**Kick-off: encoder gear motor for a dry-food dispenser**

Our customer sells countertop dispensers for nuts, beans and grain online, to shops and cafés. Each has one auger, turned by a small gear motor with a built-in encoder that meters the portion. Most returns are stripped gears after a nut has jammed, or drives shaken loose in the parcel. We need 20,000 a year.

**Performance**
- 12 V; 200 rpm without load, both ways.
- 0.125 N·m lasting; 0.49 N·m (5 kgf·cm) for seconds, to break a jam.
- Static shaft load: 80 N across, 9.5 mm in front of the panel's rear face, and 10 N pushing in.
- Angle to 1° or finer, with direction.
- With the power off, staff turn the auger by hand to clean it.
- 300 hours of running.

**Surroundings**
- Indoors, 5 to 50 °C, dusty, no splashing. Grease must stay inside.
- The dispenser is posted with the drive fitted.

**Fixed interfaces**
- Steel panel, 3 mm thick, with a Ø10 H7 pilot hole for the shaft and two M3 threads 48 mm apart, on a line 13 mm from the shaft.
- The auger's hub takes a 6 mm D-shaft, 5.5 mm across the flat. It starts 5 mm and ends 14 mm in front of the panel's rear face.
- The controller has a six-way, 2 mm pitch JST PH header, 2 A a contact, 80 mm away. Its sensor supply is 3.3 to 12 V.

**Room behind the panel**
- 70 × 62 mm in plan and 70 mm deep, to the back of the connector.
- On the side away from the M3 threads, the food chute allows 14 mm past the shaft's axis.
- 200 g at most.

**Cost**
Aim for €12 to make, lead included.

We are a general drive maker, with metal cutting, grinding, heat treatment, moulding and casting, press work and board assembly, but no powder press. Outside suppliers cover catalogue parts, motors and coatings.

## Design

## What a jammed nut asks of the drive

0.49 N·m at 200 rpm would be 0.49 × 20.9 = 10 W. The brief doesn't ask for both at once, so a motor of about 5 W will do: fast when free, slow when it breaks a jam.

There are three load cases:

- Lasting: 0.125 N·m.
- Peak: 0.49 N·m for seconds.
- Stall: whatever the motor can give until its current is cut. The gears must survive this too.

The 80 N across the shaft is a separate case for the bearings.

## Getting 25:1 beside the chute

| Layout | For | Against |
|---|---|---|
| Flat box, three spur stages, motor offset behind it | Six gear pieces; the box reaches the M3 threads by itself; can be turned backwards | Wide in plan |
| Two planetary stages in line | Slim | About eleven pieces (two suns, six planets, two carriers, a ring), and a bracket to reach threads 48 mm apart |
| Single-start worm | One pair of gears | Locks, so staff can't turn the auger |

The €12 aim decides against the planetary, and cleaning by hand rules out the worm. I take the flat box. Its outline is two arcs, R24 round the motor and R12.2 round the output, 27 mm apart, joined by tangents.

## Motor and ratio

A bought brushed motor, Ø25 × 35, turns at 5,100 rpm. The stages are 10:40, 14:36 and 16:39, so the ratio is 4 × 2.571 × 2.4375 = 25.07 and the output turns at 5,100 / 25.07 = 203 rpm.

I estimate 73% efficiency. The peak then needs 0.49 / (25.07 × 0.73) = 26.8 mN·m, and the motor stalls at 41. The lasting torque needs 6.8 mN·m, and the motor is rated at 7. Its 6.1 Ω winding holds the stall current to 12 / 6.1 = 1.97 A at room temperature, just within the header's 2 A.

Behind fuse and lead, the output stalls at about 0.71 N·m. With the winding 50 K warm I expect 0.56 N·m, still above the peak.

## Teeth that survive the peak

The last mesh carries most. At the peak its tooth force is 0.49 / 0.00975 = 50 N. On an acetal wheel 3.2 mm wide, module 0.5, with a form factor of 0.33, the root would see 50 / (3.2 × 0.5 × 0.33) = 95 MPa, and acetal yields at about 65. So the wheels and cluster pinions are 42CrMo4.

Cut at 30 HRC, the steel needs no hardening afterwards and no tooth grinding. Its flanks bear about 770 MPa; I estimate 380 lasting and 760 at the peak. All six gears use only two modules, 0.4 and 0.5. The motor pinion is brass, as its load is small. At stall the steel roots see at most 86 / (3.2 × 0.5 × 0.33) = 163 MPa, far below yield. The rotor's blow when a nut stops it dead is still to be worked out; if it's too much for the brass, that pinion must be steel.

The output wheel is 19.95 mm over its tips and clears the nose's wall by 0.5 mm. That sets the nose's radius. The wheels lie on three levels, 0.5 mm apart.

## Pins held at both ends

Each cluster runs greased on a hardened Ø1.96 pin. The second pin has the larger load: at stall its two meshes add up to about 140 N. Held by its foot alone, it would see 53 × 4.25 + 86 × 7.6 = 879 N·mm there, about 1,090 MPa. So the cover also bears the tips.

The tips have 0.04 mm of play, which leaves the lining-up of the cover to its posts. Their seats in the cover are blind, as a hole through to its front would let grease out. A low pad in front of the second seat makes the metal there 1 mm thick. The second pin's foot needs more grip than the floor gives, so it reaches into a cup behind the case, beside the motor, and has 4.15 mm.

## Eighty newtons on a short shaft

The bushes' middles are about 9.6 mm apart and the load hangs 9.5 mm in front of the front one. The front bush therefore takes about 159 N and the rear one 79 N. Over the 6.55 mm of the Ø6 bore between its chamfers that is 159 / 39.3 = 4.0 MPa, which suits oil-soaked bronze, so ball bearings aren't needed.

The front bush stands 3.5 mm out of the cover and is also the panel's pilot. A catalogue bush has no such step, so we turn it from sintered bar. The rear one is a catalogue 4 × 8 × 4.

## A closed housing for grease and parcels

Two stamped plates on pillars would be cheap, but open to dust at the sides. Moulded nylon would relax round the pressed pins. Zinc die castings close the box with 0.9 mm walls, and at 20,000 a year their dies pay.

Only what must be true is machined, in one set-up for each casting: the joint, posts, pin bosses, seats and threads. Three posts of the cover enter bores in the case. Two of them fit with 0.02 mm of play and line up the bushes; the third has 0.2 mm.

The motor is centred by its Ø7 nose and held by two M2.5 screws. A 100 g shock along the shaft pulls on them with 0.063 × 981 = 62 N, and one across it with about 62 × 17.5 / 11.5 = 94 N, which they carry easily: one M2.5 screw of class 4.8 bears 1,050 N.

## Counting portions in dust

An optical disc on the output would need 90 clean lines for 360 counts. A 14-pole magnet on the motor's rear shaft doesn't mind dust and gives 7 × 4 × 25.07 = 702 counts an output turn. Two Hall latches a quarter turn apart, 1.75 pole pairs, show the direction.

The board lies on the motor's end cap, soldered to its tags, and carries a resettable fuse (0.75 A hold, 1.5 A trip). The six-wire, 100 mm lead plugs in at both ends, so a torn lead doesn't cost a motor. No wire passes through the gearbox.

## Pieces

| Piece | Material | Process |
|---|---|---|
| Cover, case | Zinc, yellow passivated | Die-cast, then machined |
| Front bush | Sintered bronze | Turned dry from bar, so the pores stay open and keep their oil |
| Output shaft | Steel C45 | Turned, knurled, flat milled, journals hardened and ground |
| Three wheels, two cluster pinions | 42CrMo4 | Turned, reamed, hobbed |
| Motor pinion | Brass C360 | Turned, reamed, hobbed |
| Two gear pins | 100Cr6 | Turned, hardened, ground |
| Encoder board | FR4 | Etched, parts placed by machine |
| Motor, rear bush, shims, screws, magnet disc, socket, lead | – | Bought |

## Building it and opening it

1. Press the rear bush and both pins into the case.
2. Press the pinion on the motor; fit board and magnet disc.
3. Pass the pinion through the floor and drive the motor's screws from inside.
4. Drop in the first cluster, the second, then the output with its shims. Grease pins and teeth on the way.
5. Lower the cover, with its bush pressed in, and drive three M2.5 screws from behind.
6. Plug in the lead.

The same three screws open the box for a new gear or motor.

## Check against the brief

| Target | Verdict |
|---|---|
| 200 rpm without load, both ways | To be tested: 203 rpm nominal, before the gears' drag and the motor's spread; the customer must give a tolerance |
| 0.125 N·m lasting | To be tested: 0.128 N·m at about 167 rpm, a thin margin that hangs on the estimated 73%; below 71% it takes a stronger motor |
| 0.49 N·m for seconds | To be tested: about 64 rpm and 1.32 A when cool; in the heat the fuse may trip sooner, and must be larger if that cuts the peak short |
| 80 N across, 10 N in | Met: 4.0 MPa in the front bush, about 6 MPa in the rear, or up to 4.8 and 9.5 MPa with a stall's tooth force on top, where such bronze bears about 20 MPa at rest; the push ends on the case's shoulder |
| 1° with direction | To be tested one way, and forward again after a jam is backed out; missed after a reversal: one count is 0.51°, with direction, but after a reversal the play of three meshes, 0.06 mm each, adds 0.35 + 0.20 + 0.07 = 0.62° to it unseen. That makes at least 1.13°, as the play on the pins and in the bushes comes on top. Before release the customer must confirm that the controller takes the angle only while the auger turns forward with all this play taken up |
| Turned by hand | To be tested; nothing in the train locks |
| 300 hours | To be tested, brushes above all |
| 5 to 50 °C, dust, grease kept in | To be tested: milled joint and lip, and blind seats for the pins, but no seals; if grease creeps out, the shaft needs one |
| Posting | To be tested: the M2.5 screws have a locking patch, and the customer must lock the M3 ones; the magnet disc is open at the rear and needs a cap if it gets hit |
| Panel, hub, header | Panel and hub met: 9.97 mm pilot, M3 holes 48 mm apart on a line 13 mm from the shaft, D-shaft 14 mm out with a 9 mm flat, 5.5 mm across. The plug matches the header, but to be tested: a stall at 5 °C may slightly pass 2 A until the fuse trips, and the controller must then limit it. Hall latches for 3.3 to 12 V are still to be chosen |
| 70 × 62 × 70 mm | Met: 63.2 × 54.8 × 60.1 mm |
| 14 mm past the shaft | Met: 12.2 mm |
| 200 g | To be weighed: about 160 g by estimate |
| €12 | Not costed; served by six gears, two modules, no tooth grinding and a catalogue motor |

Still open: the flanks have almost no margin at the peak, and a stall exceeds their lasting limit until the fuse acts, with 760 × √(0.71 / 0.49) = 915 MPa. Before release the last two meshes, which are stressed about alike, must be nitrided or widened, unless a life sum over the expected jams clears it.

Trade-offs that I accept:

- The output wheel fills the nose, so the nearest case screw is 14.7 mm from the shaft.
- The shaft has 0.03 and 0.05 mm of play in its bushes, so that it still turns if they lie up to 0.06 mm out of line.

design.py (build123d, millimetres) builds the pieces and their assembly, and ends with product, the parts list, where each made piece names the folder of its shop programs. Its other words: bodies: what moves as one, the first standing still; joins: how the copies of a body hold; joints: a tree, each at 0 in the pose drawn; couples: gears, screws, belts and cables; cables: drawn only; order: each copy with the way it comes from, and how far; show: about six seconds of the product at work; stands: false if it is held, hung or bolted down; mounted: what a wall, door or bench holds; carries: the load of its use; yearly: how many are made in a year; spec: the ratings, loads, sizes and flows of such a product; drives: what moves each axis; tools: tool points with their payload; tolerances: datums, sizes and fits that matter, by piece. Part 1 of 2:

FILE: design.py
"""Flat pear-shaped gear motor with a Hall encoder: 12 V, 200 rpm without load, 5 kgf cm for short periods.

The gearbox is laid out in its own frame: Z along the shafts, 0 at the case's
rear face, the motor on the Z axis and the output toward -X.
"""
import math

from build123d import *


# Outline
WIDE_R = 24
NOSE_R = 12.2
OUTPUT_OFFSET = 27
FLANK = 90 + math.degrees(math.asin((WIDE_R - NOSE_R) / OUTPUT_OFFSET))  # where the arcs meet their tangents

# Case
CASE_H = 12.2
CASE_INSET = 0.7  # behind the cover's flange
CASE_DRAFT = 0.8  # the wall leaves its die with this
CASE_EDGE_R = 0.6
WALL = 0.9  # at the mouth
FLOOR = 1.5
INNER_DRAFT = 1.6
ROOT_R = 0.5  # inside corners of the castings
LEAD_IN = 0.3
FINE_LEAD_IN = 0.15  # on holes of 3 and less
REAR_BOSS_D = 10.8
REAR_RELIEF_D = 6  # grease room under the shaft

# Cover
FLANGE_T = 2
FLANGE_DRAFT = 2
PANEL_H = 1
PANEL_INSET = 1.2
RELIEF_DRAFT = 7  # panel, pockets and collars
BLEND_R = 0.5
EDGE_R = 0.2
POCKET_DEPTH = 1.1
POCKET_INSET = 5.6
POCKET_CORNER_R = 2.5
CENTRE_PAD_R = 6.2
OUTPUT_PAD_R = 10.8
SPOKE_W = 1.3
SPOKE_ANGLES = (-87, -27, 33, 93, 180)
EAR_X = -14
EAR_PITCH = 48
EAR_R = 3.4
EAR_SLOPE = 30
EAR_ROOT_R = 0.4  # the die has no sharp corner
EAR_HOLE_D = 3.4  # clearance for M3, ISO 273 medium
EAR_HOLE_DRAFT = 1
COLLAR_D = 5.2
WEB_T = 1.5  # under the pockets
LIP_W = 0.9
LIP_H = 0.5
LIP_PLAY = 0.15  # a side; the lip only holds the grease back
LIP_GAP_R = 7.5  # the lip ends so far from each post

# Cover and case meet in one milled plane, on the rim and on three bosses of the case's wall.
# The cover's tapped posts enter these bosses, end clear of the bottom, and are screwed from behind
POST_CIRCLE_R = 19
POST_ANGLES = (87, -24)
NOSE_POST_SHIFT = 11.5  # along the straight flank, as near the output as its wheel allows
POST_D = 5  # H7 in the case
POST_PLAYS = (0.02, 0.2, 0.02)  # the two posts nearest the output are the dowels that line up its bushes
POST_L = 6.5
POST_END_GAP = 0.2
POST_THREAD_L = 6.1
POST_DRILL_L = 6.9
POST_BOSS_D = 7.4
POST_BOSS_BLEND_R = 1.2
POST_BORE_DRILL_D = 4.8  # runs on past the reamer
HEAD_RECESS_D = 5.4
HEAD_RECESS_H = 3

# Screws: ISO 7045 M2.5 with a thread-locking patch
SCREW_D = 2.5
THREAD_PITCH = 0.45
MOTOR_SCREW_L = 4
CASE_SCREW_L = 8
SCREW_HEAD_D = 5
SCREW_HEAD_H = 2.1
SCREW_RECESS = (2.6, 0.6, 1.2)
SCREW_HOLE_D = 2.9

# Pin places: five on a ring round the motor and one toward the output.
# This ratio takes the last two; the other four aren't drilled. No front hole reaches a seat, so that the grease stays in.
RING_R = 10
RING_FIRST = -114
RING_STEP = 60
RING_COUNT = 5
VENT_D = 1.2
VENT_EDGE_R = 0.1
VENT_DEPTH = 1.5  # as cast
VENT_DRAFT = 2
SEAT_LAND = 0.5  # from the second pin's drilled seat to its pocket
PIN_PAD_H = 0.5  # in that pocket, to thicken the land

# Each gear pin is pressed into the floor and borne by the cover at its tip
PIN_D = 2  # H7 in case and cover
PIN_PRESS = 0.02  # on the foot
PIN_PLAY = 0.04  # off the shank: the cluster runs with it, and the posts alone locate the cover
PIN_TIP_L = 2.8  # of the first pin, in the cover's tall boss
PIN_END_GAP = 0.1
PIN_COLLAR_D = 3  # the second pin's stop, on which its cluster runs
PIN_LONG_FOOT_L = 4.5  # of the second pin, which reaches into a cup behind the floor
PIN_BOSS_D = 4.2
FLOOR_BOSS_H = 0.5
FIRST_BOSS_H = 1
PIN_CUP_FLOOR = 1
PIN_DRILL_D = 1.9  # runs on past the reamer in the blind holes
RUN_OUT = 0.5

# Fits: the press goes on the shaft and the running play comes off it; a knurl is drawn as a plain press
PRESS = 0.03
PLAY = 0.03
END_PLAY = 0.2  # a cluster runs between milled bosses and keeps 0.1 to 0.3

# The steel gears are cut from 42CrMo4 at 30 HRC, whose flanks bear about 770 MPa: they see 380 running and 760 at the peak.
# Gear train of 25.07 : 1; a stage is module, pinion's teeth, wheel's teeth and pinion's shift
STAGE_1 = (0.4, 10, 40, 0.4)
STAGE_2 = (0.4, 14, 36, 0.4)
STAGE_3 = (0.5, 16, 39, 0.55)
PRESSURE_ANGLE = 20
BACKLASH = 0.03
LEVEL_GAP = 0.5  # between wheels that overlap
FIRST_WHEEL_W = 2
SECOND_WHEEL_W = 2.5
OUTPUT_WHEEL_W = 3.2
MOTOR_PINION_W = 2.8
SECOND_PINION_W = 3.2
THIRD_PINION_W = 3.8
FIRST_WHEEL_BORE = 4.5
SECOND_WHEEL_BORE = 6
OUTPUT_WHEEL_BORE = 5
CLUSTER_BORE = PIN_D  # H7; runs greased on the pin with 0.04 of play, of which the wheel's press takes about 0.01

# Output
SHAFT_D = 6
SHAFT_OUT = 14
SHAFT_CHAMFER = 0.5
FLAT_ACROSS = 5.5  # the standard 6 mm D-shaft
FLAT_L = 9
FLAT_ANGLE = 143
JOURNAL_D = 4
JOURNAL_L = 4.3
JOURNAL_PLAY = 0.05  # the two bushes may then lie 0.06 out of line; the posts hold them within 0.03
SEAT_LEAD_IN = 0.4
BUSH_D = 10  # H7 in the cover; what stands out is the pilot for a 10 H7 hole
BUSH_OUT = 3.5
BUSH_EDGE = 0.15
BUSH_FLANGE_D = 12
REAR_BUSH_D = 8  # ISO 2795, 4 x 8 x 4, r7 in an H7 seat
REAR_BUSH_L = 4
REAR_BUSH_PROUD = 0.2
REAR_SHIM_T = 0.5  # DIN 988
FRONT_SHIM_T = 0.3  # DIN 988; another thickness sets the end play

# Motor
MOTOR_D = 25
MOTOR_L = 35
MOTOR_RIM_R = 0.4

# The motor's face, shaft and tags
MOTOR_ANGLE = 36
MOTOR_NOSE_D = 7
MOTOR_NOSE_H = 1.5
MOTOR_SHAFT_D = 2
MOTOR_SCREW_PITCH = 17
MOTOR_THREAD_L = 3
TAG_PITCH = 16.5
TAG_W = 2
TAG_T = 0.5
TAG_OUT = 3.4
TAG_SHOULDER_W = 3.5

# The motor's inside
CAN_WALL = 1
CAP_T = 2.5
CAP_BOSS_D = 6
MOTOR_BEARING_D = 5
MOTOR_BEARING_L = 2.5
MAGNET_T = 2.8
MAGNET_L = 20
MAGNET_ARC = 130
CORE_D = 16.8
CORE_L = 16
CORE_Z = -14.5
POLES = 3
POLE_W = 4
POLE_SHOE_T = 1.4
POLE_GAP = 2
COIL_W = 7.6
COIL_T = 3.3
COMMUTATOR_D = 4.5
COMMUTATOR_SLIT = (1, 0.3, 5)
ROTOR_COLLAR_D = 3
BRUSH_Z = -29
BRUSH_W = 2
CARBON_T = 1.5
LEAF_T = 0.25
LEAF_L = 6

# Encoder
BOARD_D = 21
BOARD_T = 1.6
BOARD_STANDOFF = 0.3  # the end cap stands so far out of the can
BOARD_TAB_W = 16
BOARD_TAB_TO = 17.4
BOARD_CORNER_R = 1
BOARD_HOLE_D = 6.2
TAG_SLOT = (1, 2.2)
HALL_R = 5.6
HALL_ANGLES = (225, 315)  # a quarter turn is 1.75 pole pairs of the magnet disc
DISC_D = 14
DISC_T = 2.5
DISC_GAP = 2.4  # from the board: 0.6 above its tallest surface-mounted part
DISC_HUB_D = 5
DISC_HUB_END_T = 1
DISC_HUB_RIB = (6.4, 1)  # across and thick: it keys the hub into the magnet

# Socket and plugs: JST PH, six ways
WAYS = 6
WAY_PITCH = 2
SOCKET_Y = 13.6
SOCKET_SIZE = (13.9, 4.5, 6)
SOCKET_SHIFT = 0.55  # body's middle from the row of pins
SOCKET_FLOOR = 1.2
SOCKET_PIN = 0.5
SOCKET_PIN_L = 8
SOCKET_TAIL = 3.4
SOCKET_HOLE_D = 0.75
PLUG_SIZE = (12.8, 3.4, 6.8)
PLUG_PLAY = 0.1
PLUG_KEY_W = 8
PLUG_GRIP_H = 1
CONTACT_GRIP = 0.06
CONTACT_DEPTH = 3.6
CRIMP_DEPTH = 2
WIRE_D = 1.4  # 24 AWG
WIRE_COLOURS = ("red", "black", "yellow", "green", "blue", "white")
# The 100 mm lead curls round behind the gearbox: place, heading and the way across its wires
LEAD_BENDS = (((-30, 63, 8), (-1, 0, 0), (0, 0.2, 1)), ((-48, 45, 6), (0, -1, 0), (0.6, 0, 0.8)))
LEAD_END = (-42, 2)
LEAD_END_ANGLE = 195

ROLL = 34.1
PITCH = 21.7

# Levels along Z
FLANGE_Z = CASE_H + FLANGE_T
FACE_Z = FLANGE_Z + PANEL_H
POCKET_Z = FACE_Z - POCKET_DEPTH
CEILING_Z = POCKET_Z - WEB_T
PIN_SEAT_END = POCKET_Z - SEAT_LAND
FLOOR_BOSS_Z = FLOOR + FLOOR_BOSS_H
FIRST_WHEEL_Z = FLOOR + FIRST_BOSS_H
SECOND_WHEEL_Z = FIRST_WHEEL_Z + FIRST_WHEEL_W + LEVEL_GAP
OUTPUT_WHEEL_Z = SECOND_WHEEL_Z + SECOND_WHEEL_W + LEVEL_GAP
MOTOR_PINION_Z = FIRST_WHEEL_Z - (MOTOR_PINION_W - FIRST_WHEEL_W) / 2
TALL_BOSS_Z = FIRST_WHEEL_Z + FIRST_WHEEL_W + SECOND_PINION_W + END_PLAY
COVER_BOSS_Z = SECOND_WHEEL_Z + SECOND_WHEEL_W + THIRD_PINION_W + END_PLAY
PIN_L = TALL_BOSS_Z + PIN_TIP_L
COLLARED_PIN_Z = FLOOR_BOSS_Z - PIN_LONG_FOOT_L
COLLARED_PIN_L = PIN_SEAT_END - RUN_OUT - PIN_END_GAP - COLLARED_PIN_Z
CUP_SEAT_Z = COLLARED_PIN_Z - PIN_END_GAP
PIN_CUP_H = RUN_OUT + PIN_CUP_FLOOR - CUP_SEAT_Z
POST_Z = CASE_H - POST_L
POST_BORE_Z = POST_Z - POST_END_GAP
FRONT_SHIM_Z = OUTPUT_WHEEL_Z + OUTPUT_WHEEL_W
BUSH_Z = FRONT_SHIM_Z + FRONT_SHIM_T + END_PLAY
BUSH_FLANGE_T = CEILING_Z - BUSH_Z
BUSH_L = FACE_Z + BUSH_OUT - BUSH_Z
REAR_BUSH_Z = OUTPUT_WHEEL_Z - REAR_SHIM_T - REAR_BUSH_L
REAR_BOSS_Z = REAR_BUSH_Z + REAR_BUSH_L - REAR_BUSH_PROUD
SHAFT_Z = OUTPUT_WHEEL_Z - JOURNAL_L
SHAFT_L = FACE_Z + SHAFT_OUT - SHAFT_Z
BOARD_Z = -MOTOR_L - BOARD_STANDOFF
DISC_Z = BOARD_Z - BOARD_T - DISC_GAP - DISC_T
CAP_Z = CAP_T - MOTOR_L

STAND = (Align.CENTER, Align.CENTER, Align.MIN)
HANG = (Align.CENTER, Align.CENTER, Align.MAX)


def tan(angle):
    return math.tan(math.radians(angle))


def polar(radius, angle, centre=(0, 0)):
    return centre[0] + radius * math.cos(math.radians(angle)), centre[1] + radius * math.sin(math.radians(angle))


def heading(start, end):
    return math.degrees(math.atan2(end[1] - start[1], end[0] - start[0]))


def centre_distance(stage):
    module, pinion, wheel, _ = stage
    return module * (pinion + wheel) / 2


def pinion_of(stage):
    return stage[0], stage[1], stage[3]


def wheel_of(stage):
    return stage[0], stage[2], -stage[3]


def tip_diameter(module, teeth, shift):
    return module * (teeth + 2 + 2 * shift)


def bridge(start, end, first, second):
    """The point that lies first from start and second from end, to the right of the line between them."""
    span = math.dist(start, end)
    opening = math.degrees(math.acos((first**2 + span**2 - second**2) / (2 * first * span)))
    return polar(first, heading(start, end) - opening, start)


# Places in plan
MOUTH_INSET = CASE_INSET + WALL
MOTOR_AT = (0, 0)
OUTPUT_AT = (-OUTPUT_OFFSET, 0)
RING = [polar(RING_R, RING_FIRST + k * RING_STEP) for k in range(RING_COUNT)]
FIRST_PIN = RING[-1]
SECOND_PIN = bridge(FIRST_PIN, OUTPUT_AT, centre_distance(STAGE_2), centre_distance(STAGE_3))
PIN_PLACES = [*RING, SECOND_PIN]
POSTS = [*(polar(POST_CIRCLE_R, angle) for angle in POST_ANGLES), polar(NOSE_POST_SHIFT, -FLANK - 90, polar(POST_CIRCLE_R, -FLANK))]
POST_HEADINGS = (*POST_ANGLES, -FLANK)  # toward the wall
EARS = [(EAR_X, EAR_PITCH / 2), (EAR_X, -EAR_PITCH / 2)]
MOTOR_SCREWS = [polar(MOTOR_SCREW_PITCH / 2, MOTOR_ANGLE + turn) for turn in (0, 180)]
TAGS = [(-TAG_PITCH / 2, 0), (TAG_PITCH / 2, 0)]
WAY_X = [(k - (WAYS - 1) / 2) * WAY_PITCH for k in range(WAYS)]


def pear(inset=0, z=0):
    """The gearbox's outline, set in by inset: two arcs and their tangents."""
    wide, nose = WIDE_R - inset, NOSE_R - inset
    with BuildSketch(Plane.XY.offset(z)) as outline:
        with BuildLine():
            big = CenterArc(MOTOR_AT, wide, -FLANK, 2 * FLANK)
            small = CenterArc(OUTPUT_AT, nose, FLANK, 360 - 2 * FLANK)
            Line(big @ 1, small @ 0)
            Line(small @ 1, big @ 0)
        make_face()
    return outline.sketch


def flange_outline():
    """The pear with its two ears."""
    body = pear()
    with BuildSketch(Plane.XY.offset(CASE_H)) as outline:
        with BuildLine():
            tip = CenterArc(EARS[0], EAR_R, 90 - EAR_SLOPE, 90 + EAR_SLOPE)
            slope_end = polar(EAR_PITCH / 4, -EAR_SLOPE, tuple(tip @ 0))
            Polyline(tip @ 1, ((tip @ 1).X, 0), (slope_end[0], 0), slope_end, tip @ 0)
        make_face()
        mirror(about=Plane.XZ)
        add(body)
        roots = [v for v in outline.vertices() if any(EAR_R + 1 < math.dist((v.X, v.Y), ear) < 3 * EAR_R for ear in EARS)]
        fillet(corners(outline.face(), roots), EAR_ROOT_R)
    return outline.sketch


def corners(face, vertices):
    """Those of the vertices at which the face's outline has a kink."""
    def kinked(vertex):
        one, other = (e.tangent_at(Vector(vertex)) for e in face.edges() if e.distance_to(vertex) < 1e-6)
        return abs(one.dot(other)) < 0.999
    return [v for v in vertices if kinked(v)]


def chamber(inset, z):
    """The room for the gears: the pear, less the three bosses that are tied to its wall."""
    room = pear(inset)
    with BuildSketch(Plane.XY.offset(z)) as outline:
        add(room)
        for post, angle in zip(POSTS, POST_HEADINGS):
            with Locations(post):
                Circle(POST_BOSS_D / 2, mode=Mode.SUBTRACT)
                Rectangle(POST_BOSS_D, POST_BOSS_D, rotation=angle, align=(Align.MIN, Align.CENTER), mode=Mode.SUBTRACT)
        fillet(corners(outline.face(), outline.vertices()), POST_BOSS_BLEND_R)
    return outline.sketch


def pocket_outlines():
    """Five pockets between the border, two round pads and the spokes."""
    field = pear(POCKET_INSET)
    with BuildSketch(Plane.XY.offset(FACE_Z)) as pockets:
        add(field)
        Circle(CENTRE_PAD_R, mode=Mode.SUBTRACT)
        with Locations(OUTPUT_AT):
            Circle(OUTPUT_PAD_R, mode=Mode.SUBTRACT)
        for angle in SPOKE_ANGLES:
            Rectangle(WIDE_R, SPOKE_W, rotation=angle, align=(Align.MIN, Align.CENTER), mode=Mode.SUBTRACT)
        fillet([v for face in pockets.faces() for v in corners(face, face.vertices())], POCKET_CORNER_R)
    return pockets.sketch


def tooth_outline(module, teeth, shift, z=0):
    """Involute spur teeth with round roots; one tooth points along +X."""
    pressure = math.radians(PRESSURE_ANGLE)
    base = module * teeth / 2 * math.cos(pressure)
    tip = tip_diameter(module, teeth, shift) / 2
    root = tip - 2.25 * module
    foot = root + module / 5

    def half_angle(radius):
        roll = math.acos(min(1, base / radius))
        at_pitch = (math.pi / 2 + 2 * shift * math.tan(pressure) - BACKLASH / module) / teeth
        return math.degrees(at_pitch + math.tan(pressure) - pressure - math.tan(roll) + roll)

    radii = [base + (tip - base) * (k / 5) ** 1.5 for k in range(6)]
    step = 360 / teeth
    with BuildLine() as tooth:
        for side in (-1, 1):
            flank = [polar(r, side * half_angle(r)) for r in radii]
            Line(polar(foot, side * half_angle(foot)), flank[0])
            Spline(*flank)
        ThreePointArc(*(polar(tip, side * half_angle(tip)) for side in (-1, 0, 1)))
        ThreePointArc(polar(foot, half_angle(foot)), polar(root, step / 2), polar(foot, step - half_angle(foot)))
    with BuildSketch(Plane.XY.offset(z)) as outline:
        make_face([edge.rotate(Axis.Z, k * step) for k in range(teeth) for edge in tooth.edges()])
    return outline.sketch


def edges_at(part, z):
    return part.edges().filter_by(lambda e: all(abs((e @ t).Z - z) < 1e-4 for t in (0, 0.3, 0.6)))


def circles(part, diameter, *levels):
    """The round edges of that diameter at those heights."""
    return [e for z in levels for e in edges_at(part, z).filter_by(GeomType.CIRCLE) if abs(2 * e.radius - diameter) < 1e-3]


def face_at(part, z):
    """The largest flat face at that height."""
    return part.faces().filter_by(Plane.XY).filter_by(lambda f: abs(f.center().Z - z) < 1e-4).sort_by(SortBy.AREA)[-1]


def make_cover():
    """Zinc die casting, parted at the flange's underside."""
    lip_z = CASE_H - LIP_H
    collar_d = COLLAR_D - 2 * PANEL_H * tan(RELIEF_DRAFT)
    ear_mouth_d = EAR_HOLE_D + 2 * (FACE_Z - CASE_H) * tan(EAR_HOLE_DRAFT)
    with BuildPart() as cover:
        # Flange with its ears, the raised panel and the collars
        extrude(flange_outline(), FLANGE_T, taper=FLANGE_DRAFT)
        fillet(edges_at(cover, FLANGE_Z), EDGE_R)
        extrude(pear(PANEL_INSET, FLANGE_Z), PANEL_H, taper=RELIEF_DRAFT)
        fillet(edges_at(cover, FACE_Z), BLEND_R)
        with Locations(*((*ear, FLANGE_Z) for ear in EARS)):
            Cone(COLLAR_D / 2, collar_d / 2, PANEL_H, align=STAND)
        fillet([e for wire in face_at(cover, FLANGE_Z).inner_wires() for e in wire.edges()], BLEND_R)
        with Locations(*((*ear, CASE_H) for ear in EARS)):
            Cone(EAR_HOLE_D / 2, ear_mouth_d / 2, FACE_Z - CASE_H, align=STAND, mode=Mode.SUBTRACT)
        fillet(circles(cover, collar_d, FACE_Z) + circles(cover, ear_mouth_d, FACE_Z), EDGE_R)

        # Pockets
        for pocket in pocket_outlines().faces():
            extrude(-pocket, POCKET_DEPTH, taper=RELIEF_DRAFT, mode=Mode.SUBTRACT)
        fillet(edges_at(cover, POCKET_Z), BLEND_R)
        fillet([e for wire in face_at(cover, FACE_Z).inner_wires() for e in wire.edges()], BLEND_R)

        # Cored blind holes in the pockets, one at each pin place on the ring, and a pad in front of the second pin
        with Locations(*((*place, POCKET_Z) for place in RING)):
            Cone(VENT_D / 2 - VENT_DEPTH * tan(VENT_DRAFT), VENT_D / 2, VENT_DEPTH, align=HANG, mode=Mode.SUBTRACT)
        fillet(circles(cover, VENT_D, POCKET_Z), VENT_EDGE_R)
        with Locations((*SECOND_PIN, POCKET_Z)):
            Cone(PIN_BOSS_D / 2, PIN_BOSS_D / 2 - PIN_PAD_H / 2, PIN_PAD_H, align=STAND)

        # Lip round a shallow recess, and the pin bosses; the tall one keeps the first cluster on its level
        extrude(-pear(MOUTH_INSET + LIP_PLAY, CASE_H).face(), LIP_H)
        extrude(chamber(MOUTH_INSET + LIP_PLAY + LIP_W, lip_z), CEILING_Z - lip_z, taper=RELIEF_DRAFT, mode=Mode.SUBTRACT)
        for place in PIN_PLACES:
            height = CEILING_Z - (TALL_BOSS_Z if place == FIRST_PIN else COVER_BOSS_Z)
            with Locations((*place, CEILING_Z)):
                Cone(PIN_BOSS_D / 2, PIN_BOSS_D / 2 + height * tan(INNER_DRAFT), height, align=HANG)
        fillet([e for wire in face_at(cover, CEILING_Z).wires() for e in wire.edges()], ROOT_R)

        # Posts
        for post, play in zip(POSTS, POST_PLAYS):
            with Locations((*post, CASE_H)):
                Cylinder(LIP_GAP_R, LIP_H, align=HANG, mode=Mode.SUBTRACT)
                Cylinder((POST_D - play) / 2, POST_L, align=HANG)
        chamfer(edges_at(cover, POST_Z), LEAD_IN)
        with Locations(*((*post, POST_Z) for post in POSTS)):
            Cylinder(SCREW_D / 2, POST_THREAD_L, align=STAND, mode=Mode.SUBTRACT)
            Cylinder((SCREW_D - THREAD_PITCH) / 2, POST_DRILL_L, align=STAND, mode=Mode.SUBTRACT)
        chamfer(circles(cover, SCREW_D, POST_Z), FINE_LEAD_IN)

        # Seats of the bush and of the two pins; those of the pins are blind
        for place, boss_z, tip_z in ((FIRST_PIN, TALL_BOSS_Z, PIN_L), (SECOND_PIN, COVER_BOSS_Z, COLLARED_PIN_Z + COLLARED_PIN_L)):
            with Locations((*place, boss_z)):
                Cylinder(PIN_D / 2, tip_z + PIN_END_GAP - boss_z, align=STAND, mode=Mode.SUBTRACT)
                Cylinder(PIN_DRILL_D / 2, tip_z + PIN_END_GAP + RUN_OUT - boss_z, align=STAND, mode=Mode.SUBTRACT)
        with Locations((*OUTPUT_AT, CEILING_Z)):
            Cylinder(BUSH_D / 2, FACE_Z - CEILING_Z, align=STAND, mode=Mode.SUBTRACT)
        chamfer(circles(cover, PIN_D, TALL_BOSS_Z, COVER_BOSS_Z), FINE_LEAD_IN)
        chamfer(circles(cover, BUSH_D, CEILING_Z), LEAD_IN)
        chamfer(circles(cover, BUSH_D, FACE_Z), BUSH_EDGE)
    return cover.part


def make_case():
    """Zinc die casting, parted at its rim."""
    boss_h = REAR_BOSS_Z - FLOOR
    with BuildPart() as case:
        extrude(-pear(CASE_INSET, CASE_H).face(), CASE_H, taper=CASE_DRAFT)
        fillet(edges_at(case, 0), CASE_EDGE_R)
        extrude(-chamber(MOUTH_INSET, CASE_H).face(), CASE_H - FLOOR, taper=INNER_DRAFT, mode=Mode.SUBTRACT)

        # Bosses for the rear bush and the pins
        with Locations((*OUTPUT_AT, FLOOR)):
            Cone(REAR_BOSS_D / 2 + boss_h * tan(INNER_DRAFT), REAR_BOSS_D / 2, boss_h, align=STAND)
        fillet(edges_at(case, FLOOR), ROOT_R)
        for place in PIN_PLACES:
            height = FIRST_BOSS_H if place == FIRST_PIN else FLOOR_BOSS_H
            with Locations((*place, FLOOR)):
                Cone(PIN_BOSS_D / 2 + height / 2, PIN_BOSS_D / 2, height, align=STAND)
        with Locations(SECOND_PIN):
            Cone(PIN_BOSS_D / 2, PIN_BOSS_D / 2 + PIN_CUP_H * tan(RELIEF_DRAFT), PIN_CUP_H, align=HANG)
        fillet(edges_at(case, -PIN_CUP_H), ROOT_R)

        # Seat of the rear bush, with a shoulder
        with Locations((*OUTPUT_AT, REAR_BUSH_Z)):
            Cylinder(REAR_BUSH_D / 2, REAR_BUSH_L, align=STAND, mode=Mode.SUBTRACT)
            Cone(REAR_RELIEF_D / 2 - (REAR_BUSH_Z - FLOOR) * tan(RELIEF_DRAFT), REAR_RELIEF_D / 2, REAR_BUSH_Z - FLOOR, align=HANG, mode=Mode.SUBTRACT)
        chamfer(circles(case, REAR_BUSH_D, REAR_BOSS_Z), LEAD_IN)

        # Bores for the cover's posts, and recesses for the heads of their screws
        with Locations(*((*post, POST_BORE_Z) for post in POSTS)):
            Cylinder(POST_D / 2, CASE_H - POST_BORE_Z, align=STAND, mode=Mode.SUBTRACT)
            Cylinder(POST_BORE_DRILL_D / 2, RUN_OUT, align=HANG, mode=Mode.SUBTRACT)
        with Locations(*POSTS):
            Cone(HEAD_RECESS_D / 2 + HEAD_RECESS_H * tan(INNER_DRAFT), HEAD_RECESS_D / 2, HEAD_RECESS_H, align=STAND, mode=Mode.SUBTRACT)
            Cylinder(SCREW_HOLE_D / 2, POST_BORE_Z, align=STAND, mode=Mode.SUBTRACT)
        chamfer(circles(case, POST_D, CASE_H), LEAD_IN)

        # Holes for the two pins, the motor's nose and its screws
        with Locations(FIRST_PIN):
            Cylinder(PIN_D / 2, FIRST_WHEEL_Z, align=STAND, mode=Mode.SUBTRACT)
        with Locations((*SECOND_PIN, CUP_SEAT_Z)):
            Cylinder(PIN_D / 2, FLOOR_BOSS_Z - CUP_SEAT_Z, align=STAND, mode=Mode.SUBTRACT)
            Cylinder(PIN_DRILL_D / 2, RUN_OUT, align=HANG, mode=Mode.SUBTRACT)
        Cylinder(MOTOR_NOSE_D / 2, FLOOR, align=STAND, mode=Mode.SUBTRACT)
        with Locations(*MOTOR_SCREWS):
            Cylinder(SCREW_HOLE_D / 2, FLOOR, align=STAND, mode=Mode.SUBTRACT)
        chamfer(circles(case, PIN_D, FIRST_WHEEL_Z, FLOOR_BOSS_Z), FINE_LEAD_IN)
        chamfer(circles(case, MOTOR_NOSE_D, 0), LEAD_IN)
    return case.part


def make_front_bush():
    """Oil-soaked sintered bronze, pressed into the cover from inside."""
    with BuildPart() as bush:
        Cylinder(BUSH_FLANGE_D / 2, BUSH_FLANGE_T, align=STAND)
        Cylinder((BUSH_D + PRESS) / 2, BUSH_L - BUSH_OUT - BUSH_EDGE, align=STAND)
        with Locations((0, 0, BUSH_L - BUSH_OUT)):
            Cone((BUSH_D + PRESS) / 2, (BUSH_D - PLAY) / 2, BUSH_EDGE, align=HANG)
            Cylinder((BUSH_D - PLAY) / 2, BUSH_OUT, align=STAND)
        Cylinder(SHAFT_D / 2, BUSH_L, align=STAND, mode=Mode.SUBTRACT)
        chamfer(edges_at(bush, BUSH_L), BUSH_EDGE)
        chamfer(circles(bush, SHAFT_D, 0), LEAD_IN)
    return bush.part


def make_output_shaft():
    """Rear journal, knurled seat of the wheel, and the 6 mm end."""
    seat_d = OUTPUT_WHEEL_BORE + PRESS
    with BuildPart() as shaft:
        Cylinder((JOURNAL_D - JOURNAL_PLAY) / 2, JOURNAL_L, align=STAND)
        with Locations((0, 0, JOURNAL_L)):
            Cylinder(seat_d / 2, OUTPUT_WHEEL_W, align=STAND)
        with Locations((0, 0, JOURNAL_L + OUTPUT_WHEEL_W)):
            Cylinder((SHAFT_D - PLAY) / 2, SHAFT_L - JOURNAL_L - OUTPUT_WHEEL_W, align=STAND)
        chamfer(edges_at(shaft, SHAFT_L), SHAFT_CHAMFER)
        chamfer(edges_at(shaft, 0), LEAD_IN)
        chamfer(circles(shaft, seat_d, JOURNAL_L), SEAT_LEAD_IN)
        with Locations((FLAT_ACROSS - SHAFT_D / 2, 0, SHAFT_L)):
            Box(SHAFT_D, SHAFT_D, FLAT_L, align=(Align.MIN, Align.CENTER, Align.MAX), mode=Mode.SUBTRACT)
    return shaft.part


def spur_gear(teeth, width, bore, lead_in):
    """A plain gear with a reamed bore"""
    with BuildPart() as gear:
        extrude(tooth_outline(*teeth), width)
        Cylinder(bore / 2, width, align=STAND, mode=Mode.SUBTRACT)
        chamfer(circles(gear, bore, 0, width), lead_in)
    return gear.part


def cluster_pinion(teeth, width, wheel_bore, wheel_width):
    """A pinion above the knurled spigot on which its cluster's wheel is pressed; its bore runs on the pin"""
    with BuildPart() as pinion:
        Cylinder((wheel_bore + PRESS) / 2, wheel_width, align=STAND)
        chamfer(edges_at(pinion, 0), EDGE_R)
        extrude(tooth_outline(*teeth, z=wheel_width), width)
        Cylinder(CLUSTER_BORE / 2, wheel_width + width, align=STAND, mode=Mode.SUBTRACT)
        chamfer(circles(pinion, CLUSTER_BORE, 0, wheel_width + width), FINE_LEAD_IN)
    return pinion.part


def make_motor_pinion():
    return spur_gear(pinion_of(STAGE_1), MOTOR_PINION_W, MOTOR_SHAFT_D, FINE_LEAD_IN)


def make_first_wheel():
    return spur_gear(wheel_of(STAGE_1), FIRST_WHEEL_W, FIRST_WHEEL_BORE, LEAD_IN)


def make_second_pinion():
    return cluster_pinion(pinion_of(STAGE_2), SECOND_PINION_W, FIRST_WHEEL_BORE, FIRST_WHEEL_W)


def make_second_wheel():
    return spur_gear(wheel_of(STAGE_2), SECOND_WHEEL_W, SECOND_WHEEL_BORE, LEAD_IN)


def make_third_pinion():
    return cluster_pinion(pinion_of(STAGE_3), THIRD_PINION_W, SECOND_WHEEL_BORE, SECOND_WHEEL_W)


def make_output_wheel():
    return spur_gear(wheel_of(STAGE_3), OUTPUT_WHEEL_W, OUTPUT_WHEEL_BORE, LEAD_IN)


def make_gear_pin():
    """The first cluster's: its foot is pressed flush with the case's back, and the cover's tall boss bears its tip"""
    with BuildPart() as pin:
        Cylinder((PIN_D + PIN_PRESS) / 2, FIRST_WHEEL_Z - FINE_LEAD_IN, align=STAND)
        Cylinder((PIN_D - PIN_PLAY) / 2, PIN_L, align=STAND)
        chamfer(edges_at(pin, 0) + edges_at(pin, PIN_L), EDGE_R)
    return pin.part


def make_collared_pin():
    """The second cluster's: its long foot is pressed in up to the collar, which keeps the cluster on its level"""
    with BuildPart() as pin:
        Cylinder((PIN_D + PIN_PRESS) / 2, PIN_LONG_FOOT_L, align=STAND)
        with Locations((0, 0, PIN_LONG_FOOT_L)):
            Cylinder(PIN_COLLAR_D / 2, SECOND_WHEEL_Z - FLOOR_BOSS_Z, align=STAND)
            Cylinder((PIN_D - PIN_PLAY) / 2, COLLARED_PIN_L - PIN_LONG_FOOT_L, align=STAND)
        chamfer(edges_at(pin, 0) + edges_at(pin, COLLARED_PIN_L), EDGE_R)
    return pin.part


def ring(outside, bore, length, edge=0):
    with BuildPart() as part:
        Cylinder(outside / 2, length, align=STAND)
        Cylinder(bore / 2, length, align=STAND, mode=Mode.SUBTRACT)
        if edge:
            chamfer(part.edges().filter_by(GeomType.CIRCLE), edge)
    return part.part


# Bought parts of the gearbox
def make_rear_bush():
    return ring(REAR_BUSH_D + PRESS, JOURNAL_D, REAR_BUSH_L, EDGE_R)


def make_front_shim():
    return ring(2 * SHAFT_D, SHAFT_D, FRONT_SHIM_T)


def make_rear_shim():
    return ring(2 * JOURNAL_D, JOURNAL_D, REAR_SHIM_T)


def pan_screw(length):
    with BuildPart() as screw:
        Cylinder(SCREW_HEAD_D / 2, SCREW_HEAD_H, align=STAND)
        fillet(edges_at(screw, SCREW_HEAD_H), SCREW_HEAD_H / 2)
        Cylinder(SCREW_D / 2, length, align=HANG)
        chamfer(edges_at(screw, -length), LEAD_IN)
        with Locations((0, 0, SCREW_HEAD_H)):
            for turn in (0, 90):
                Box(*SCREW_RECESS, rotation=(0, 0, turn), align=HANG, mode=Mode.SUBTRACT)
    return screw.part


def make_motor_screw():
    return pan_screw(MOTOR_SCREW_L)


def make_case_screw():
    return pan_screw(CASE_SCREW_L)


# The bought motor, with its front face at Z = 0
def make_motor_can():
    with BuildPart() as can:
        Cylinder(MOTOR_D / 2, MOTOR_L, align=HANG)
        fillet(edges_at(can, 0), CAN_WALL)
        fillet(edges_at(can, -MOTOR_L), MOTOR_RIM_R)
        with Locations((0, 0, -CAN_WALL)):
            Cylinder(MOTOR_D / 2 - CAN_WALL, MOTOR_L, align=HANG, mode=Mode.SUBTRACT)
        Cylinder((MOTOR_NOSE_D - PLAY) / 2, MOTOR_NOSE_H, align=STAND)
        fillet(edges_at(can, MOTOR_NOSE_H), LEAD_IN)
        Cylinder(MOTOR_BEARING_D / 2, 2 * MOTOR_NOSE_H, mode=Mode.SUBTRACT)
        with GridLocations(MOTOR_SCREW_PITCH, 0, 2, 1):
            Cylinder(SCREW_D / 2 + CAN_WALL, MOTOR_THREAD_L, align=HANG)
            Cylinder(SCREW_D / 2, MOTOR_THREAD_L, align=HANG, mode=Mode.SUBTRACT)
    return can.part


def make_motor_magnet():
    with BuildPart() as magnet:
        with BuildSketch(Plane.YZ):
            with Locations((MOTOR_D / 2 - CAN_WALL - MAGNET_T / 2, CORE_Z)):
                Rectangle(MAGNET_T, MAGNET_L)
        revolve(axis=Axis.Z, revolution_arc=MAGNET_ARC)
    return magnet.part


def make_motor_bearing():
    return ring(MOTOR_BEARING_D, MOTOR_SHAFT_D + PLAY, MOTOR_BEARING_L, EDGE_R)


def make_motor_end_cap():
    """Plastic; the encoder board lies flat on it, centred by its boss."""
    with BuildPart() as cap:
        with Locations((0, 0, BOARD_Z)):
            Cylinder(MOTOR_D / 2 - CAN_WALL, CAP_T + BOARD_STANDOFF, align=STAND)
            Cylinder(CAP_BOSS_D / 2, BOARD_T, align=HANG)
        chamfer(edges_at(cap, BOARD_Z - BOARD_T), LEAD_IN)
        with Locations((0, 0, CAP_Z)):
            Cylinder(MOTOR_BEARING_D / 2, MOTOR_BEARING_L, align=HANG, mode=Mode.SUBTRACT)
            Cylinder(MOTOR_SHAFT_D / 2 + EDGE_R, 2 * CAP_T, align=HANG, mode=Mode.SUBTRACT)
            with Locations(*TAGS):
                Box(TAG_T, TAG_W, 2 * CAP_T, align=HANG, mode=Mode.SUBTRACT)
    return cap.part


def make_motor_brush():
    """Solder tag, leaf and carbon in one. The tag's shoulder gives a pull on the board to the end cap; the leaf's preload isn't drawn"""
    carbon_back = COMMUTATOR_D / 2 + BRUSH_W
    with BuildPart() as brush:
        with BuildSketch(Plane.XY.offset(BRUSH_Z - BRUSH_W / 2)):
            with BuildLine():
                FilletPolyline((TAG_PITCH / 2, 0), (TAG_PITCH / 2, LEAF_L), (carbon_back, LEAF_L), (carbon_back, 0), radius=CARBON_T)
            trace(line_width=LEAF_T)
            with Locations((carbon_back, 0)):
                Rectangle(carbon_back, CARBON_T, align=(Align.MAX, Align.CENTER))
            Circle((COMMUTATOR_D + PLAY) / 2, mode=Mode.SUBTRACT)
        extrude(amount=BRUSH_W)
        with Locations((TAG_PITCH / 2, 0, -MOTOR_L - TAG_OUT)):
            Box(TAG_T, TAG_W, MOTOR_L + TAG_OUT + BRUSH_Z + BRUSH_W / 2, align=STAND)
        with Locations((TAG_PITCH / 2, 0, CAP_Z)):
            Box(TAG_T, TAG_SHOULDER_W, BRUSH_Z - BRUSH_W - CAP_Z, align=STAND)
    return brush.part


def make_motor_shaft():
    """Its ends are knurled, for the pinion and the hub of the encoder's magnet."""
    top = MOTOR_PINION_Z + MOTOR_PINION_W
    with BuildPart() as shaft:
        with Locations((0, 0, top)):
            Cylinder(MOTOR_SHAFT_D / 2, top - DISC_Z, align=HANG)
            Cylinder((MOTOR_SHAFT_D + PRESS) / 2, MOTOR_PINION_W, align=HANG)
        with Locations((0, 0, DISC_Z)):
            Cylinder((MOTOR_SHAFT_D + PRESS) / 2, DISC_T, align=STAND)
        chamfer(edges_at(shaft, top) + edges_at(shaft, DISC_Z), EDGE_R)
    return shaft.part


def make_motor_core():
    """Laminated, with three T-shaped poles."""
    with BuildPart() as core:
        with BuildSketch(Plane.XY.offset(CORE_Z)):
            Circle(CORE_D / 2)
            Circle(CORE_D / 2 - POLE_SHOE_T, mode=Mode.SUBTRACT)
            with PolarLocations(CORE_D / 2, POLES, start_angle=180 / POLES):
                Rectangle(3 * POLE_SHOE_T, POLE_GAP, mode=Mode.SUBTRACT)
            Circle(COMMUTATOR_D / 2)
            with PolarLocations(CORE_D / 4, POLES):
                Rectangle(CORE_D / 2 - POLE_SHOE_T, POLE_W)
            Circle(MOTOR_SHAFT_D / 2, mode=Mode.SUBTRACT)
        extrude(amount=CORE_L / 2, both=True)
    return core.part


def make_motor_coil():
    with BuildPart() as coil:
        with BuildSketch(Plane.YZ.offset(COMMUTATOR_D / 2 + EDGE_R)):
            with Locations((0, CORE_Z)):
                RectangleRounded(COIL_W, MAGNET_L, (MAGNET_L - CORE_L) / 2)
                Rectangle(POLE_W, CORE_L, mode=Mode.SUBTRACT)
        extrude(amount=COIL_T)
    return coil.part


def make_motor_commutator():
    """Three segments on a sleeve that reaches from the core to the rear bearing."""
    length = CORE_Z - CORE_L / 2 - CAP_Z - END_PLAY / 2
    with BuildPart() as commutator:
        with Locations((0, 0, CORE_Z - CORE_L / 2)):
            Cylinder(COMMUTATOR_D / 2, length, align=HANG)
            Cylinder(MOTOR_SHAFT_D / 2, length, align=HANG, mode=Mode.SUBTRACT)
        with Locations((0, 0, BRUSH_Z)):
            with PolarLocations(COMMUTATOR_D / 2, POLES, start_angle=90):
                Box(*COMMUTATOR_SLIT, mode=Mode.SUBTRACT)
    return commutator.part


def make_motor_collar():
    """Sets the rotor's end play against the front bearing."""
    return ring(ROTOR_COLLAR_D, MOTOR_SHAFT_D, MOTOR_NOSE_H - MOTOR_BEARING_L - END_PLAY / 2 - CORE_Z - CORE_L / 2)


def board_outline():
    with BuildSketch() as outline:
        Circle(BOARD_D / 2)
        Rectangle(BOARD_TAB_W, BOARD_TAB_TO, align=(Align.CENTER, Align.MIN))
        fillet(corners(outline.face(), outline.vertices()), BOARD_CORNER_R)
    return outline.sketch


def make_encoder_board():
    """Sits on the motor's end cap, soldered to its tags"""
    with BuildPart() as board:
        extrude(board_outline(), BOARD_T)
        with BuildSketch():
            Circle(BOARD_HOLE_D / 2)
            with Locations(*TAGS):
                SlotOverall(TAG_SLOT[1], TAG_SLOT[0], rotation=90)
            with Locations(*((x, SOCKET_Y) for x in WAY_X)):
                Circle(SOCKET_HOLE_D / 2)
        extrude(amount=BOARD_T, mode=Mode.SUBTRACT)
    return board.part


# Bought parts of the encoder
def make_encoder_magnet():
    with BuildPart() as magnet:
        Cylinder(DISC_D / 2, DISC_T, align=STAND)
        chamfer(circles(magnet, DISC_D, 0, DISC_T), EDGE_R)
        with Locations((0, 0, DISC_T / 2)):
            Cylinder(DISC_HUB_D / 2, DISC_T, mode=Mode.SUBTRACT)
            Cylinder(DISC_HUB_RIB[0] / 2, DISC_HUB_RIB[1], mode=Mode.SUBTRACT)
    return magnet.part


def make_magnet_hub():
    """Acetal, sold moulded into the magnet: it takes the knurl, and its closed end stops on the shaft's end."""
    with BuildPart() as hub:
        with Locations((0, 0, DISC_T / 2)):
            Cylinder(DISC_HUB_RIB[0] / 2, DISC_HUB_RIB[1])
        with Locations((0, 0, DISC_T)):
            Cylinder(DISC_HUB_D / 2, DISC_T + DISC_HUB_END_T, align=HANG)
            Cylinder(MOTOR_SHAFT_D / 2, DISC_T, align=HANG, mode=Mode.SUBTRACT)
        chamfer(circles(hub, MOTOR_SHAFT_D, DISC_T) + circles(hub, DISC_HUB_D, -DISC_HUB_END_T), FINE_LEAD_IN)
    return hub.part


def make_socket():
    """Shrouded header; the slot in its wall takes the plug's key."""
    with BuildPart() as socket:
        with Locations((0, SOCKET_SHIFT, 0)):
            Box(*SOCKET_SIZE, align=STAND)
            with Locations((0, 0, SOCKET_FLOOR)):
                Box(PLUG_SIZE[0] + PLUG_PLAY, PLUG_SIZE[1] + PLUG_PLAY, PLUG_SIZE[2], align=STAND, mode=Mode.SUBTRACT)
                Box(PLUG_KEY_W + PLUG_PLAY, SOCKET_SIZE[1], PLUG_SIZE[2], align=(Align.CENTER, Align.MIN, Align.MIN), mode=Mode.SUBTRACT)
        with Locations(*((x, 0, -SOCKET_TAIL) for x in WAY_X)):
            Box(SOCKET_PIN, SOCKET_PIN, SOCKET_PIN_L, align=STAND)
    return socket.part


def make_plug():
    """Keyed housing with a finger grip; each contact is crimped on its wire and, for strain relief, on the insulation."""
    with BuildPart() as plug:
        with Locations((0, SOCKET_SHIFT, 0)):
            Box(*PLUG_SIZE, align=STAND)
            chamfer(edges_at(plug, 0), LEAD_IN)
            Box(PLUG_KEY_W, SOCKET_SIZE[1] / 2, PLUG_SIZE[2], align=(Align.CENTER, Align.MIN, Align.MIN))
            with Locations((0, 0, PLUG_SIZE[2])):
                Box(*SOCKET_SIZE[:2], PLUG_GRIP_H, align=HANG)
        with Locations(*((x, 0, 0) for x in WAY_X)):
            Box(SOCKET_PIN - CONTACT_GRIP, SOCKET_PIN - CONTACT_GRIP, CONTACT_DEPTH, align=STAND, mode=Mode.SUBTRACT)
            with Locations((0, 0, PLUG_SIZE[2])):
                Cylinder((WIRE_D + PLUG_PLAY) / 2, CRIMP_DEPTH, align=HANG, mode=Mode.SUBTRACT)
    return plug.part


# Where things lie
LIFT = (MOTOR_L - MOTOR_RIM_R) * math.sin(math.radians(PITCH)) + (MOTOR_D / 2 - MOTOR_RIM_R) * math.cos(math.radians(PITCH)) + MOTOR_RIM_R
GEARBOX = Pos(0, 0, LIFT) * Rot(90 - PITCH, 0, 0) * Rot(0, 0, ROLL)
MOTOR = GEARBOX * Rot(0, 0, MOTOR_ANGLE)
BOARD = MOTOR * Pos(0, 0, BOARD_Z) * Rot(0, 180, 0)
SOCKET = BOARD * Pos(0, SOCKET_Y, BOARD_T)
PLUG = SOCKET * Pos(0, 0, SOCKET_FLOOR)
HOST_PLUG = Pos(*LEAD_END, SOCKET_SIZE[1] / 2 - SOCKET_SHIFT) * Rot(0, 0, LEAD_END_ANGLE) * Rot(90, 0, 0)
FLIP = Rot(180, 0, 0)


def on(place, z, turn=0):
    return GEARBOX * Pos(*place, z) * Rot(0, 0, turn)


def driving(place, z, mate):
    """A pinion, with a tooth toward its wheel."""
    return on(place, z, heading(place, mate))


def driven(place, z, mate, stage):
    """A wheel, with a gap toward its pinion."""
    return on(place, z, heading(place, mate) + 180 / stage[2])


def point(frame, *xyz):
    return list((frame * Pos(*xyz)).position)


def way(frame, *xyz):
    return list((frame * Pos(*xyz)).position - frame.position)

if __name__ == "__main__":
    motor_screw, case_screw = make_motor_screw(), make_case_screw()
    magnet, bearing, brush, coil, plug = make_motor_magnet(), make_motor_bearing(), make_motor_brush(), make_motor_coil(), make_plug()
    assembly = Compound(children=[
        GEARBOX * make_cover(),  # Cover-1
        GEARBOX * make_case(),  # Case-1
        on(OUTPUT_AT, BUSH_Z) * make_front_bush(),  # Front bush-1
        on(OUTPUT_AT, REAR_BUSH_Z) * make_rear_bush(),  # Rear bush-1
        on(OUTPUT_AT, SHAFT_Z, FLAT_ANGLE) * make_output_shaft(),  # Output shaft-1
        driven(OUTPUT_AT, OUTPUT_WHEEL_Z, SECOND_PIN, STAGE_3) * make_output_wheel(),  # Output wheel-1
        on(OUTPUT_AT, FRONT_SHIM_Z) * make_front_shim(),  # Front shim-1
        on(OUTPUT_AT, OUTPUT_WHEEL_Z - REAR_SHIM_T) * make_rear_shim(),  # Rear shim-1
        on(FIRST_PIN, 0) * make_gear_pin(),  # Gear pin-1
        on(SECOND_PIN, COLLARED_PIN_Z) * make_collared_pin(),  # Collared pin-1
        driven(FIRST_PIN, FIRST_WHEEL_Z, MOTOR_AT, STAGE_1) * make_first_wheel(),  # First wheel-1
        driving(FIRST_PIN, FIRST_WHEEL_Z, SECOND_PIN) * make_second_pinion(),  # Second pinion-1
        driven(SECOND_PIN, SECOND_WHEEL_Z, FIRST_PIN, STAGE_2) * make_second_wheel(),  # Second wheel-1
        driving(SECOND_PIN, SECOND_WHEEL_Z, OUTPUT_AT) * make_third_pinion(),  # Third pinion-1
        driving(MOTOR_AT, MOTOR_PINION_Z, FIRST_PIN) * make_motor_pinion(),  # Motor pinion-1
        *[on(place, FLOOR) * motor_screw for place in MOTOR_SCREWS],  # Motor screw
        *[on(place, HEAD_RECESS_H) * FLIP * case_screw for place in POSTS],  # Case screw
        MOTOR * make_motor_can(),  # Motor can-1
        *[MOTOR * Rot(0, 0, turn - MAGNET_ARC / 2) * magnet for turn in (0, 180)],  # Motor magnet
        *[MOTOR * Pos(0, 0, z - MOTOR_BEARING_L) * bearing for z in (MOTOR_NOSE_H, CAP_Z)],  # Motor bearing
        MOTOR * make_motor_end_cap(),  # Motor end cap-1
        *[MOTOR * Rot(0, 0, turn) * brush for turn in (0, 180)],  # Motor brush
        MOTOR * make_motor_shaft(),  # Motor shaft-1
        MOTOR * make_motor_core(),  # Motor core-1
        *[MOTOR * Rot(0, 0, k * 360 / POLES) * coil for k in range(POLES)],  # Motor coil
        MOTOR * make_motor_commutator(),  # Motor commutator-1
        MOTOR * Pos(0, 0, CORE_Z + CORE_L / 2) * make_motor_collar(),  # Motor collar-1
        BOARD * make_encoder_board(),  # Encoder board-1
        MOTOR * Pos(0, 0, DISC_Z) * make_encoder_magnet(),  # Encoder magnet-1
        MOTOR * Pos(0, 0, DISC_Z) * make_magnet_hub(),  # Magnet hub-1
        SOCKET * make_socket(),  # Socket-1
        *[place * plug for place in (PLUG, HOST_PLUG)],  # Plug
    ])

FRONT, REAR = way(GEARBOX, 0, 0, 1), way(GEARBOX, 0, 0, -1)
MOTOR_UNIT = "brushed DC motor 25 x 35, 12 V, 5100 rpm, 7 mN m at 0.4 A, stall 41 mN m at 1.97 A, shaft 2, knurled at both ends, magnets of ferrite Y30BH"
DISC_UNIT = "encoder magnet disc 14 x 2.5, 14 poles, on an acetal hub for a 2 mm shaft"
STATOR = ["Motor can-1", "Motor magnet-1", "Motor magnet-2", "Motor bearing-1", "Motor bearing-2", "Motor end cap-1", "Motor brush-1", "Motor brush-2"]
ROTOR = ["Motor shaft-1", "Motor core-1", "Motor coil-1", "Motor coil-2", "Motor coil-3", "Motor commutator-1", "Motor collar-1"]
SHAFT_LOAD_AT = point(GEARBOX, *OUTPUT_AT, FACE_Z + SHAFT_OUT - FLAT_L / 2)
YELLOW_ZINC = "#a9ae78 yellow passivated zinc"


def hinge(name, body, place, z):
    return {"name": name, "type": "hinge", "on": "housing", "moves": body, "at": point(GEARBOX, *place, z), "axis": FRONT}


def mesh(follows, drive, stage, pinion, wheel):
    return {"follows": follows, "drive": drive, "ratio": -stage[2] / stage[1], "between": [pinion, wheel]}


def wire(x, colour):
    """One core of the lead, from its way in the motor's plug to its way in the host's."""
    crimp, straight = PLUG_SIZE[2] - CRIMP_DEPTH, PLUG_SIZE[2] + CRIMP_DEPTH
    bends = [["housing", list(Vector(place) - Vector(across).normalized() * x), list(along)] for place, along, across in LEAD_BENDS]
    return {"d": WIRE_D, "finish": f"{colour} plastic", "through": [
        *(["housing", point(PLUG, x, 0, z), way(PLUG, 0, 0, 1)] for z in (crimp, straight)),
        *bends,
        *(["housing", point(HOST_PLUG, x, 0, z), way(HOST_PLUG, 0, 0, -1)] for z in (straight, crimp))]}


def put(*copies, side=FRONT, travel=20):
    return {"put": list(copies), "from": side, "travel": travel}


product = {
    "name": "Flat pear-shaped encoder gear motor, 12 V, 200 rpm without load, 5 kgf cm peak",
    "yearly": 20000,
    "pieces": {
        "Cover": {"folder": "cover", "material": "zinc", "finish": YELLOW_ZINC},
        "Case": {"folder": "case", "material": "zinc", "finish": YELLOW_ZINC},
        "Front bush": {"folder": "front_bush", "material": "sintered bronze", "finish": "#96654f bronze"},
        "Output shaft": {"folder": "output_shaft", "material": "steel C45", "finish": "ground steel"},
        "Output wheel": {"folder": "output_wheel", "material": "alloy steel 42CrMo4", "finish": "steel"},
        "Third pinion": {"folder": "third_pinion", "material": "alloy steel 42CrMo4", "finish": "steel"},
        "Second wheel": {"folder": "second_wheel", "material": "alloy steel 42CrMo4", "finish": "steel"},
        "Second pinion": {"folder": "second_pinion", "material": "alloy steel 42CrMo4", "finish": "steel"},
        "First wheel": {"folder": "first_wheel", "material": "alloy steel 42CrMo4", "finish": "steel"},
        "Motor pinion": {"folder": "motor_pinion", "material": "brass C360", "finish": "brass"},
        "Gear pin": {"folder": "gear_pin", "material": "bearing steel 100Cr6", "finish": "ground steel"},
        "Collared pin": {"folder": "collared_pin", "material": "bearing steel 100Cr6", "finish": "ground steel"},
        "Encoder board": {"folder": "encoder_board", "material": "FR4", "finish": "green"},
        "Rear bush": {"bought": "sintered bronze bush 4 x 8 x 4", "material": "sintered bronze SINT-A50, oil-soaked", "finish": "bronze", "grams": 1.0},
        "Front shim": {"bought": "shim ring 6 x 12 x 0.3, steel, DIN 988", "material": "steel strip, cold rolled", "finish": "steel", "grams": 0.2},
        "Rear shim": {"bought": "shim ring 4 x 8 x 0.5, steel, DIN 988", "material": "steel strip, cold rolled", "finish": "steel", "grams": 0.15},
        "Motor screw": {"bought": f"ISO7045 M{SCREW_D}x{MOTOR_SCREW_L}"},
        "Case screw": {"bought": f"ISO7045 M{SCREW_D}x{CASE_SCREW_L}"},
        "Motor can": {"bought": MOTOR_UNIT, "material": "steel", "finish": "#6b6b70 grey steel", "grams": 24,
                      "threads": [{"male": False, "d": SCREW_D, "pitch": THREAD_PITCH, "from": [x, 0, 0], "to": [x, 0, -MOTOR_THREAD_L]} for x in (-MOTOR_SCREW_PITCH / 2, MOTOR_SCREW_PITCH / 2)]},
        "Motor magnet": {"bought": MOTOR_UNIT, "material": "ferrite", "finish": "dark grey", "grams": 6.3},
        "Motor bearing": {"bought": MOTOR_UNIT, "material": "sintered bronze", "finish": "bronze", "grams": 0.3},
        "Motor end cap": {"bought": MOTOR_UNIT, "material": "PA6-GF30", "finish": "black plastic", "grams": 1.5},
        "Motor brush": {"bought": MOTOR_UNIT, "material": "phosphor bronze and carbon", "finish": "brass", "grams": 0.2},
        "Motor shaft": {"bought": MOTOR_UNIT, "material": "hardened steel", "finish": "ground steel", "grams": 1.1},
        "Motor core": {"bought": MOTOR_UNIT, "material": "electrical steel", "finish": "steel", "grams": 16},
        "Motor coil": {"bought": MOTOR_UNIT, "material": "copper", "finish": "copper", "grams": 2},
        "Motor commutator": {"bought": MOTOR_UNIT, "material": "copper", "finish": "copper", "grams": 0.5},
        "Motor collar": {"bought": MOTOR_UNIT, "material": "brass", "finish": "brass", "grams": 0.2},
        "Encoder magnet": {"bought": DISC_UNIT, "material": "plastic-bonded ferrite", "finish": "black", "grams": 1.1},
        "Magnet hub": {"bought": DISC_UNIT, "material": "acetal (POM)", "finish": "black plastic", "grams": 0.1},
        "Socket": {"bought": "JST PH header B6B-PH-K-S, 6 ways, 2 A", "material": "PA66", "finish": "white plastic", "grams": 0.3},
        "Plug": {"bought": "JST PH plug PHR-6 with crimp contacts, 2 A", "material": "PA66", "finish": "white plastic", "grams": 0.4},
    },
    "bodies": {
        "housing": ["Cover-1", "Case-1"],
        "output": ["Output shaft-1", "Output wheel-1", "Front shim-1", "Rear shim-1"],  # the shims lie loose and may lag
        "second cluster": ["Second wheel-1", "Third pinion-1"],
        "first cluster": ["First wheel-1", "Second pinion-1"],
        "rotor": [*ROTOR, "Motor pinion-1", "Encoder magnet-1", "Magnet hub-1"],
    },
    "joins": [
        ["Front bush-1", "Cover-1", "press"],
        ["Rear bush-1", "Case-1", "press"],
        ["Gear pin-1", "Case-1", "press"],
        ["Collared pin-1", "Case-1", "press"],
        ["Output wheel-1", "Output shaft-1", "press"],
        ["Second wheel-1", "Third pinion-1", "press"],
        ["First wheel-1", "Second pinion-1", "press"],
        ["Motor pinion-1", "Motor shaft-1", "press"],
        ["Magnet hub-1", "Motor shaft-1", "press"],
        ["Encoder board-1", "Motor brush-1", "solder"],
        ["Encoder board-1", "Motor brush-2", "solder"],
        ["Socket-1", "Encoder board-1", "solder"],
        ["Plug-1", "Socket-1", "press"],  # pushed in by hand, and held by its sprung contacts and a friction lock
    ],
    "joints": [
        hinge("output", "output", OUTPUT_AT, FACE_Z),
        hinge("second cluster", "second cluster", SECOND_PIN, OUTPUT_WHEEL_Z),
        hinge("first cluster", "first cluster", FIRST_PIN, SECOND_WHEEL_Z),
        hinge("rotor", "rotor", MOTOR_AT, 0),
    ],
    "couples": [
        mesh("second cluster", "output", STAGE_3, "Third pinion-1", "Output wheel-1"),
        mesh("first cluster", "second cluster", STAGE_2, "Second pinion-1", "Second wheel-1"),
        mesh("rotor", "first cluster", STAGE_1, "Motor pinion-1", "First wheel-1"),
    ],
    # The motor has 6.1 ohm and 21.5 mN m/A. Its 7 mN m, times 25.07, at 73 % efficiency, is the lasting torque: 0.128 N m at 167 rpm and 0.4 A.
    # Without load the output turns at 203 rpm. The peak of 5 kgf cm is for seconds at a time: 1.32 A and 64 rpm.
    # Behind fuse and lead it stalls at 0.71 N m and 1.9 A, or at 0.56 N m with the winding 50 K warm; the fuse (0.75 A hold, 1.5 A trip) ends a stall.
    "drives": [{"joint": "output", "by": ["Motor can-1", "Motor shaft-1"], "rated": 0.125, "peak": 0.49, "speed": 1210, "brake": False}],
    # Motor rail: 12 V from the host's H-bridge, 0.4 A running and 1.9 A stalled, on the red and white wires (24 AWG, contacts 2 A),
    #   through the board's resettable fuse to the motor's two tags. The host's stop switch cuts this rail; there is no brake.
    # Sensor rail: 3.3 to 12 V from the host, 10 mA, on the blue and black wires, to both Hall latches.
    # Channels A and B: yellow and green, open drain with 10 k pull-ups, to the host's counter; 702 counts an output turn.
    "cables": [wire(x, colour) for x, colour in zip(reversed(WAY_X), WIRE_COLOURS)],
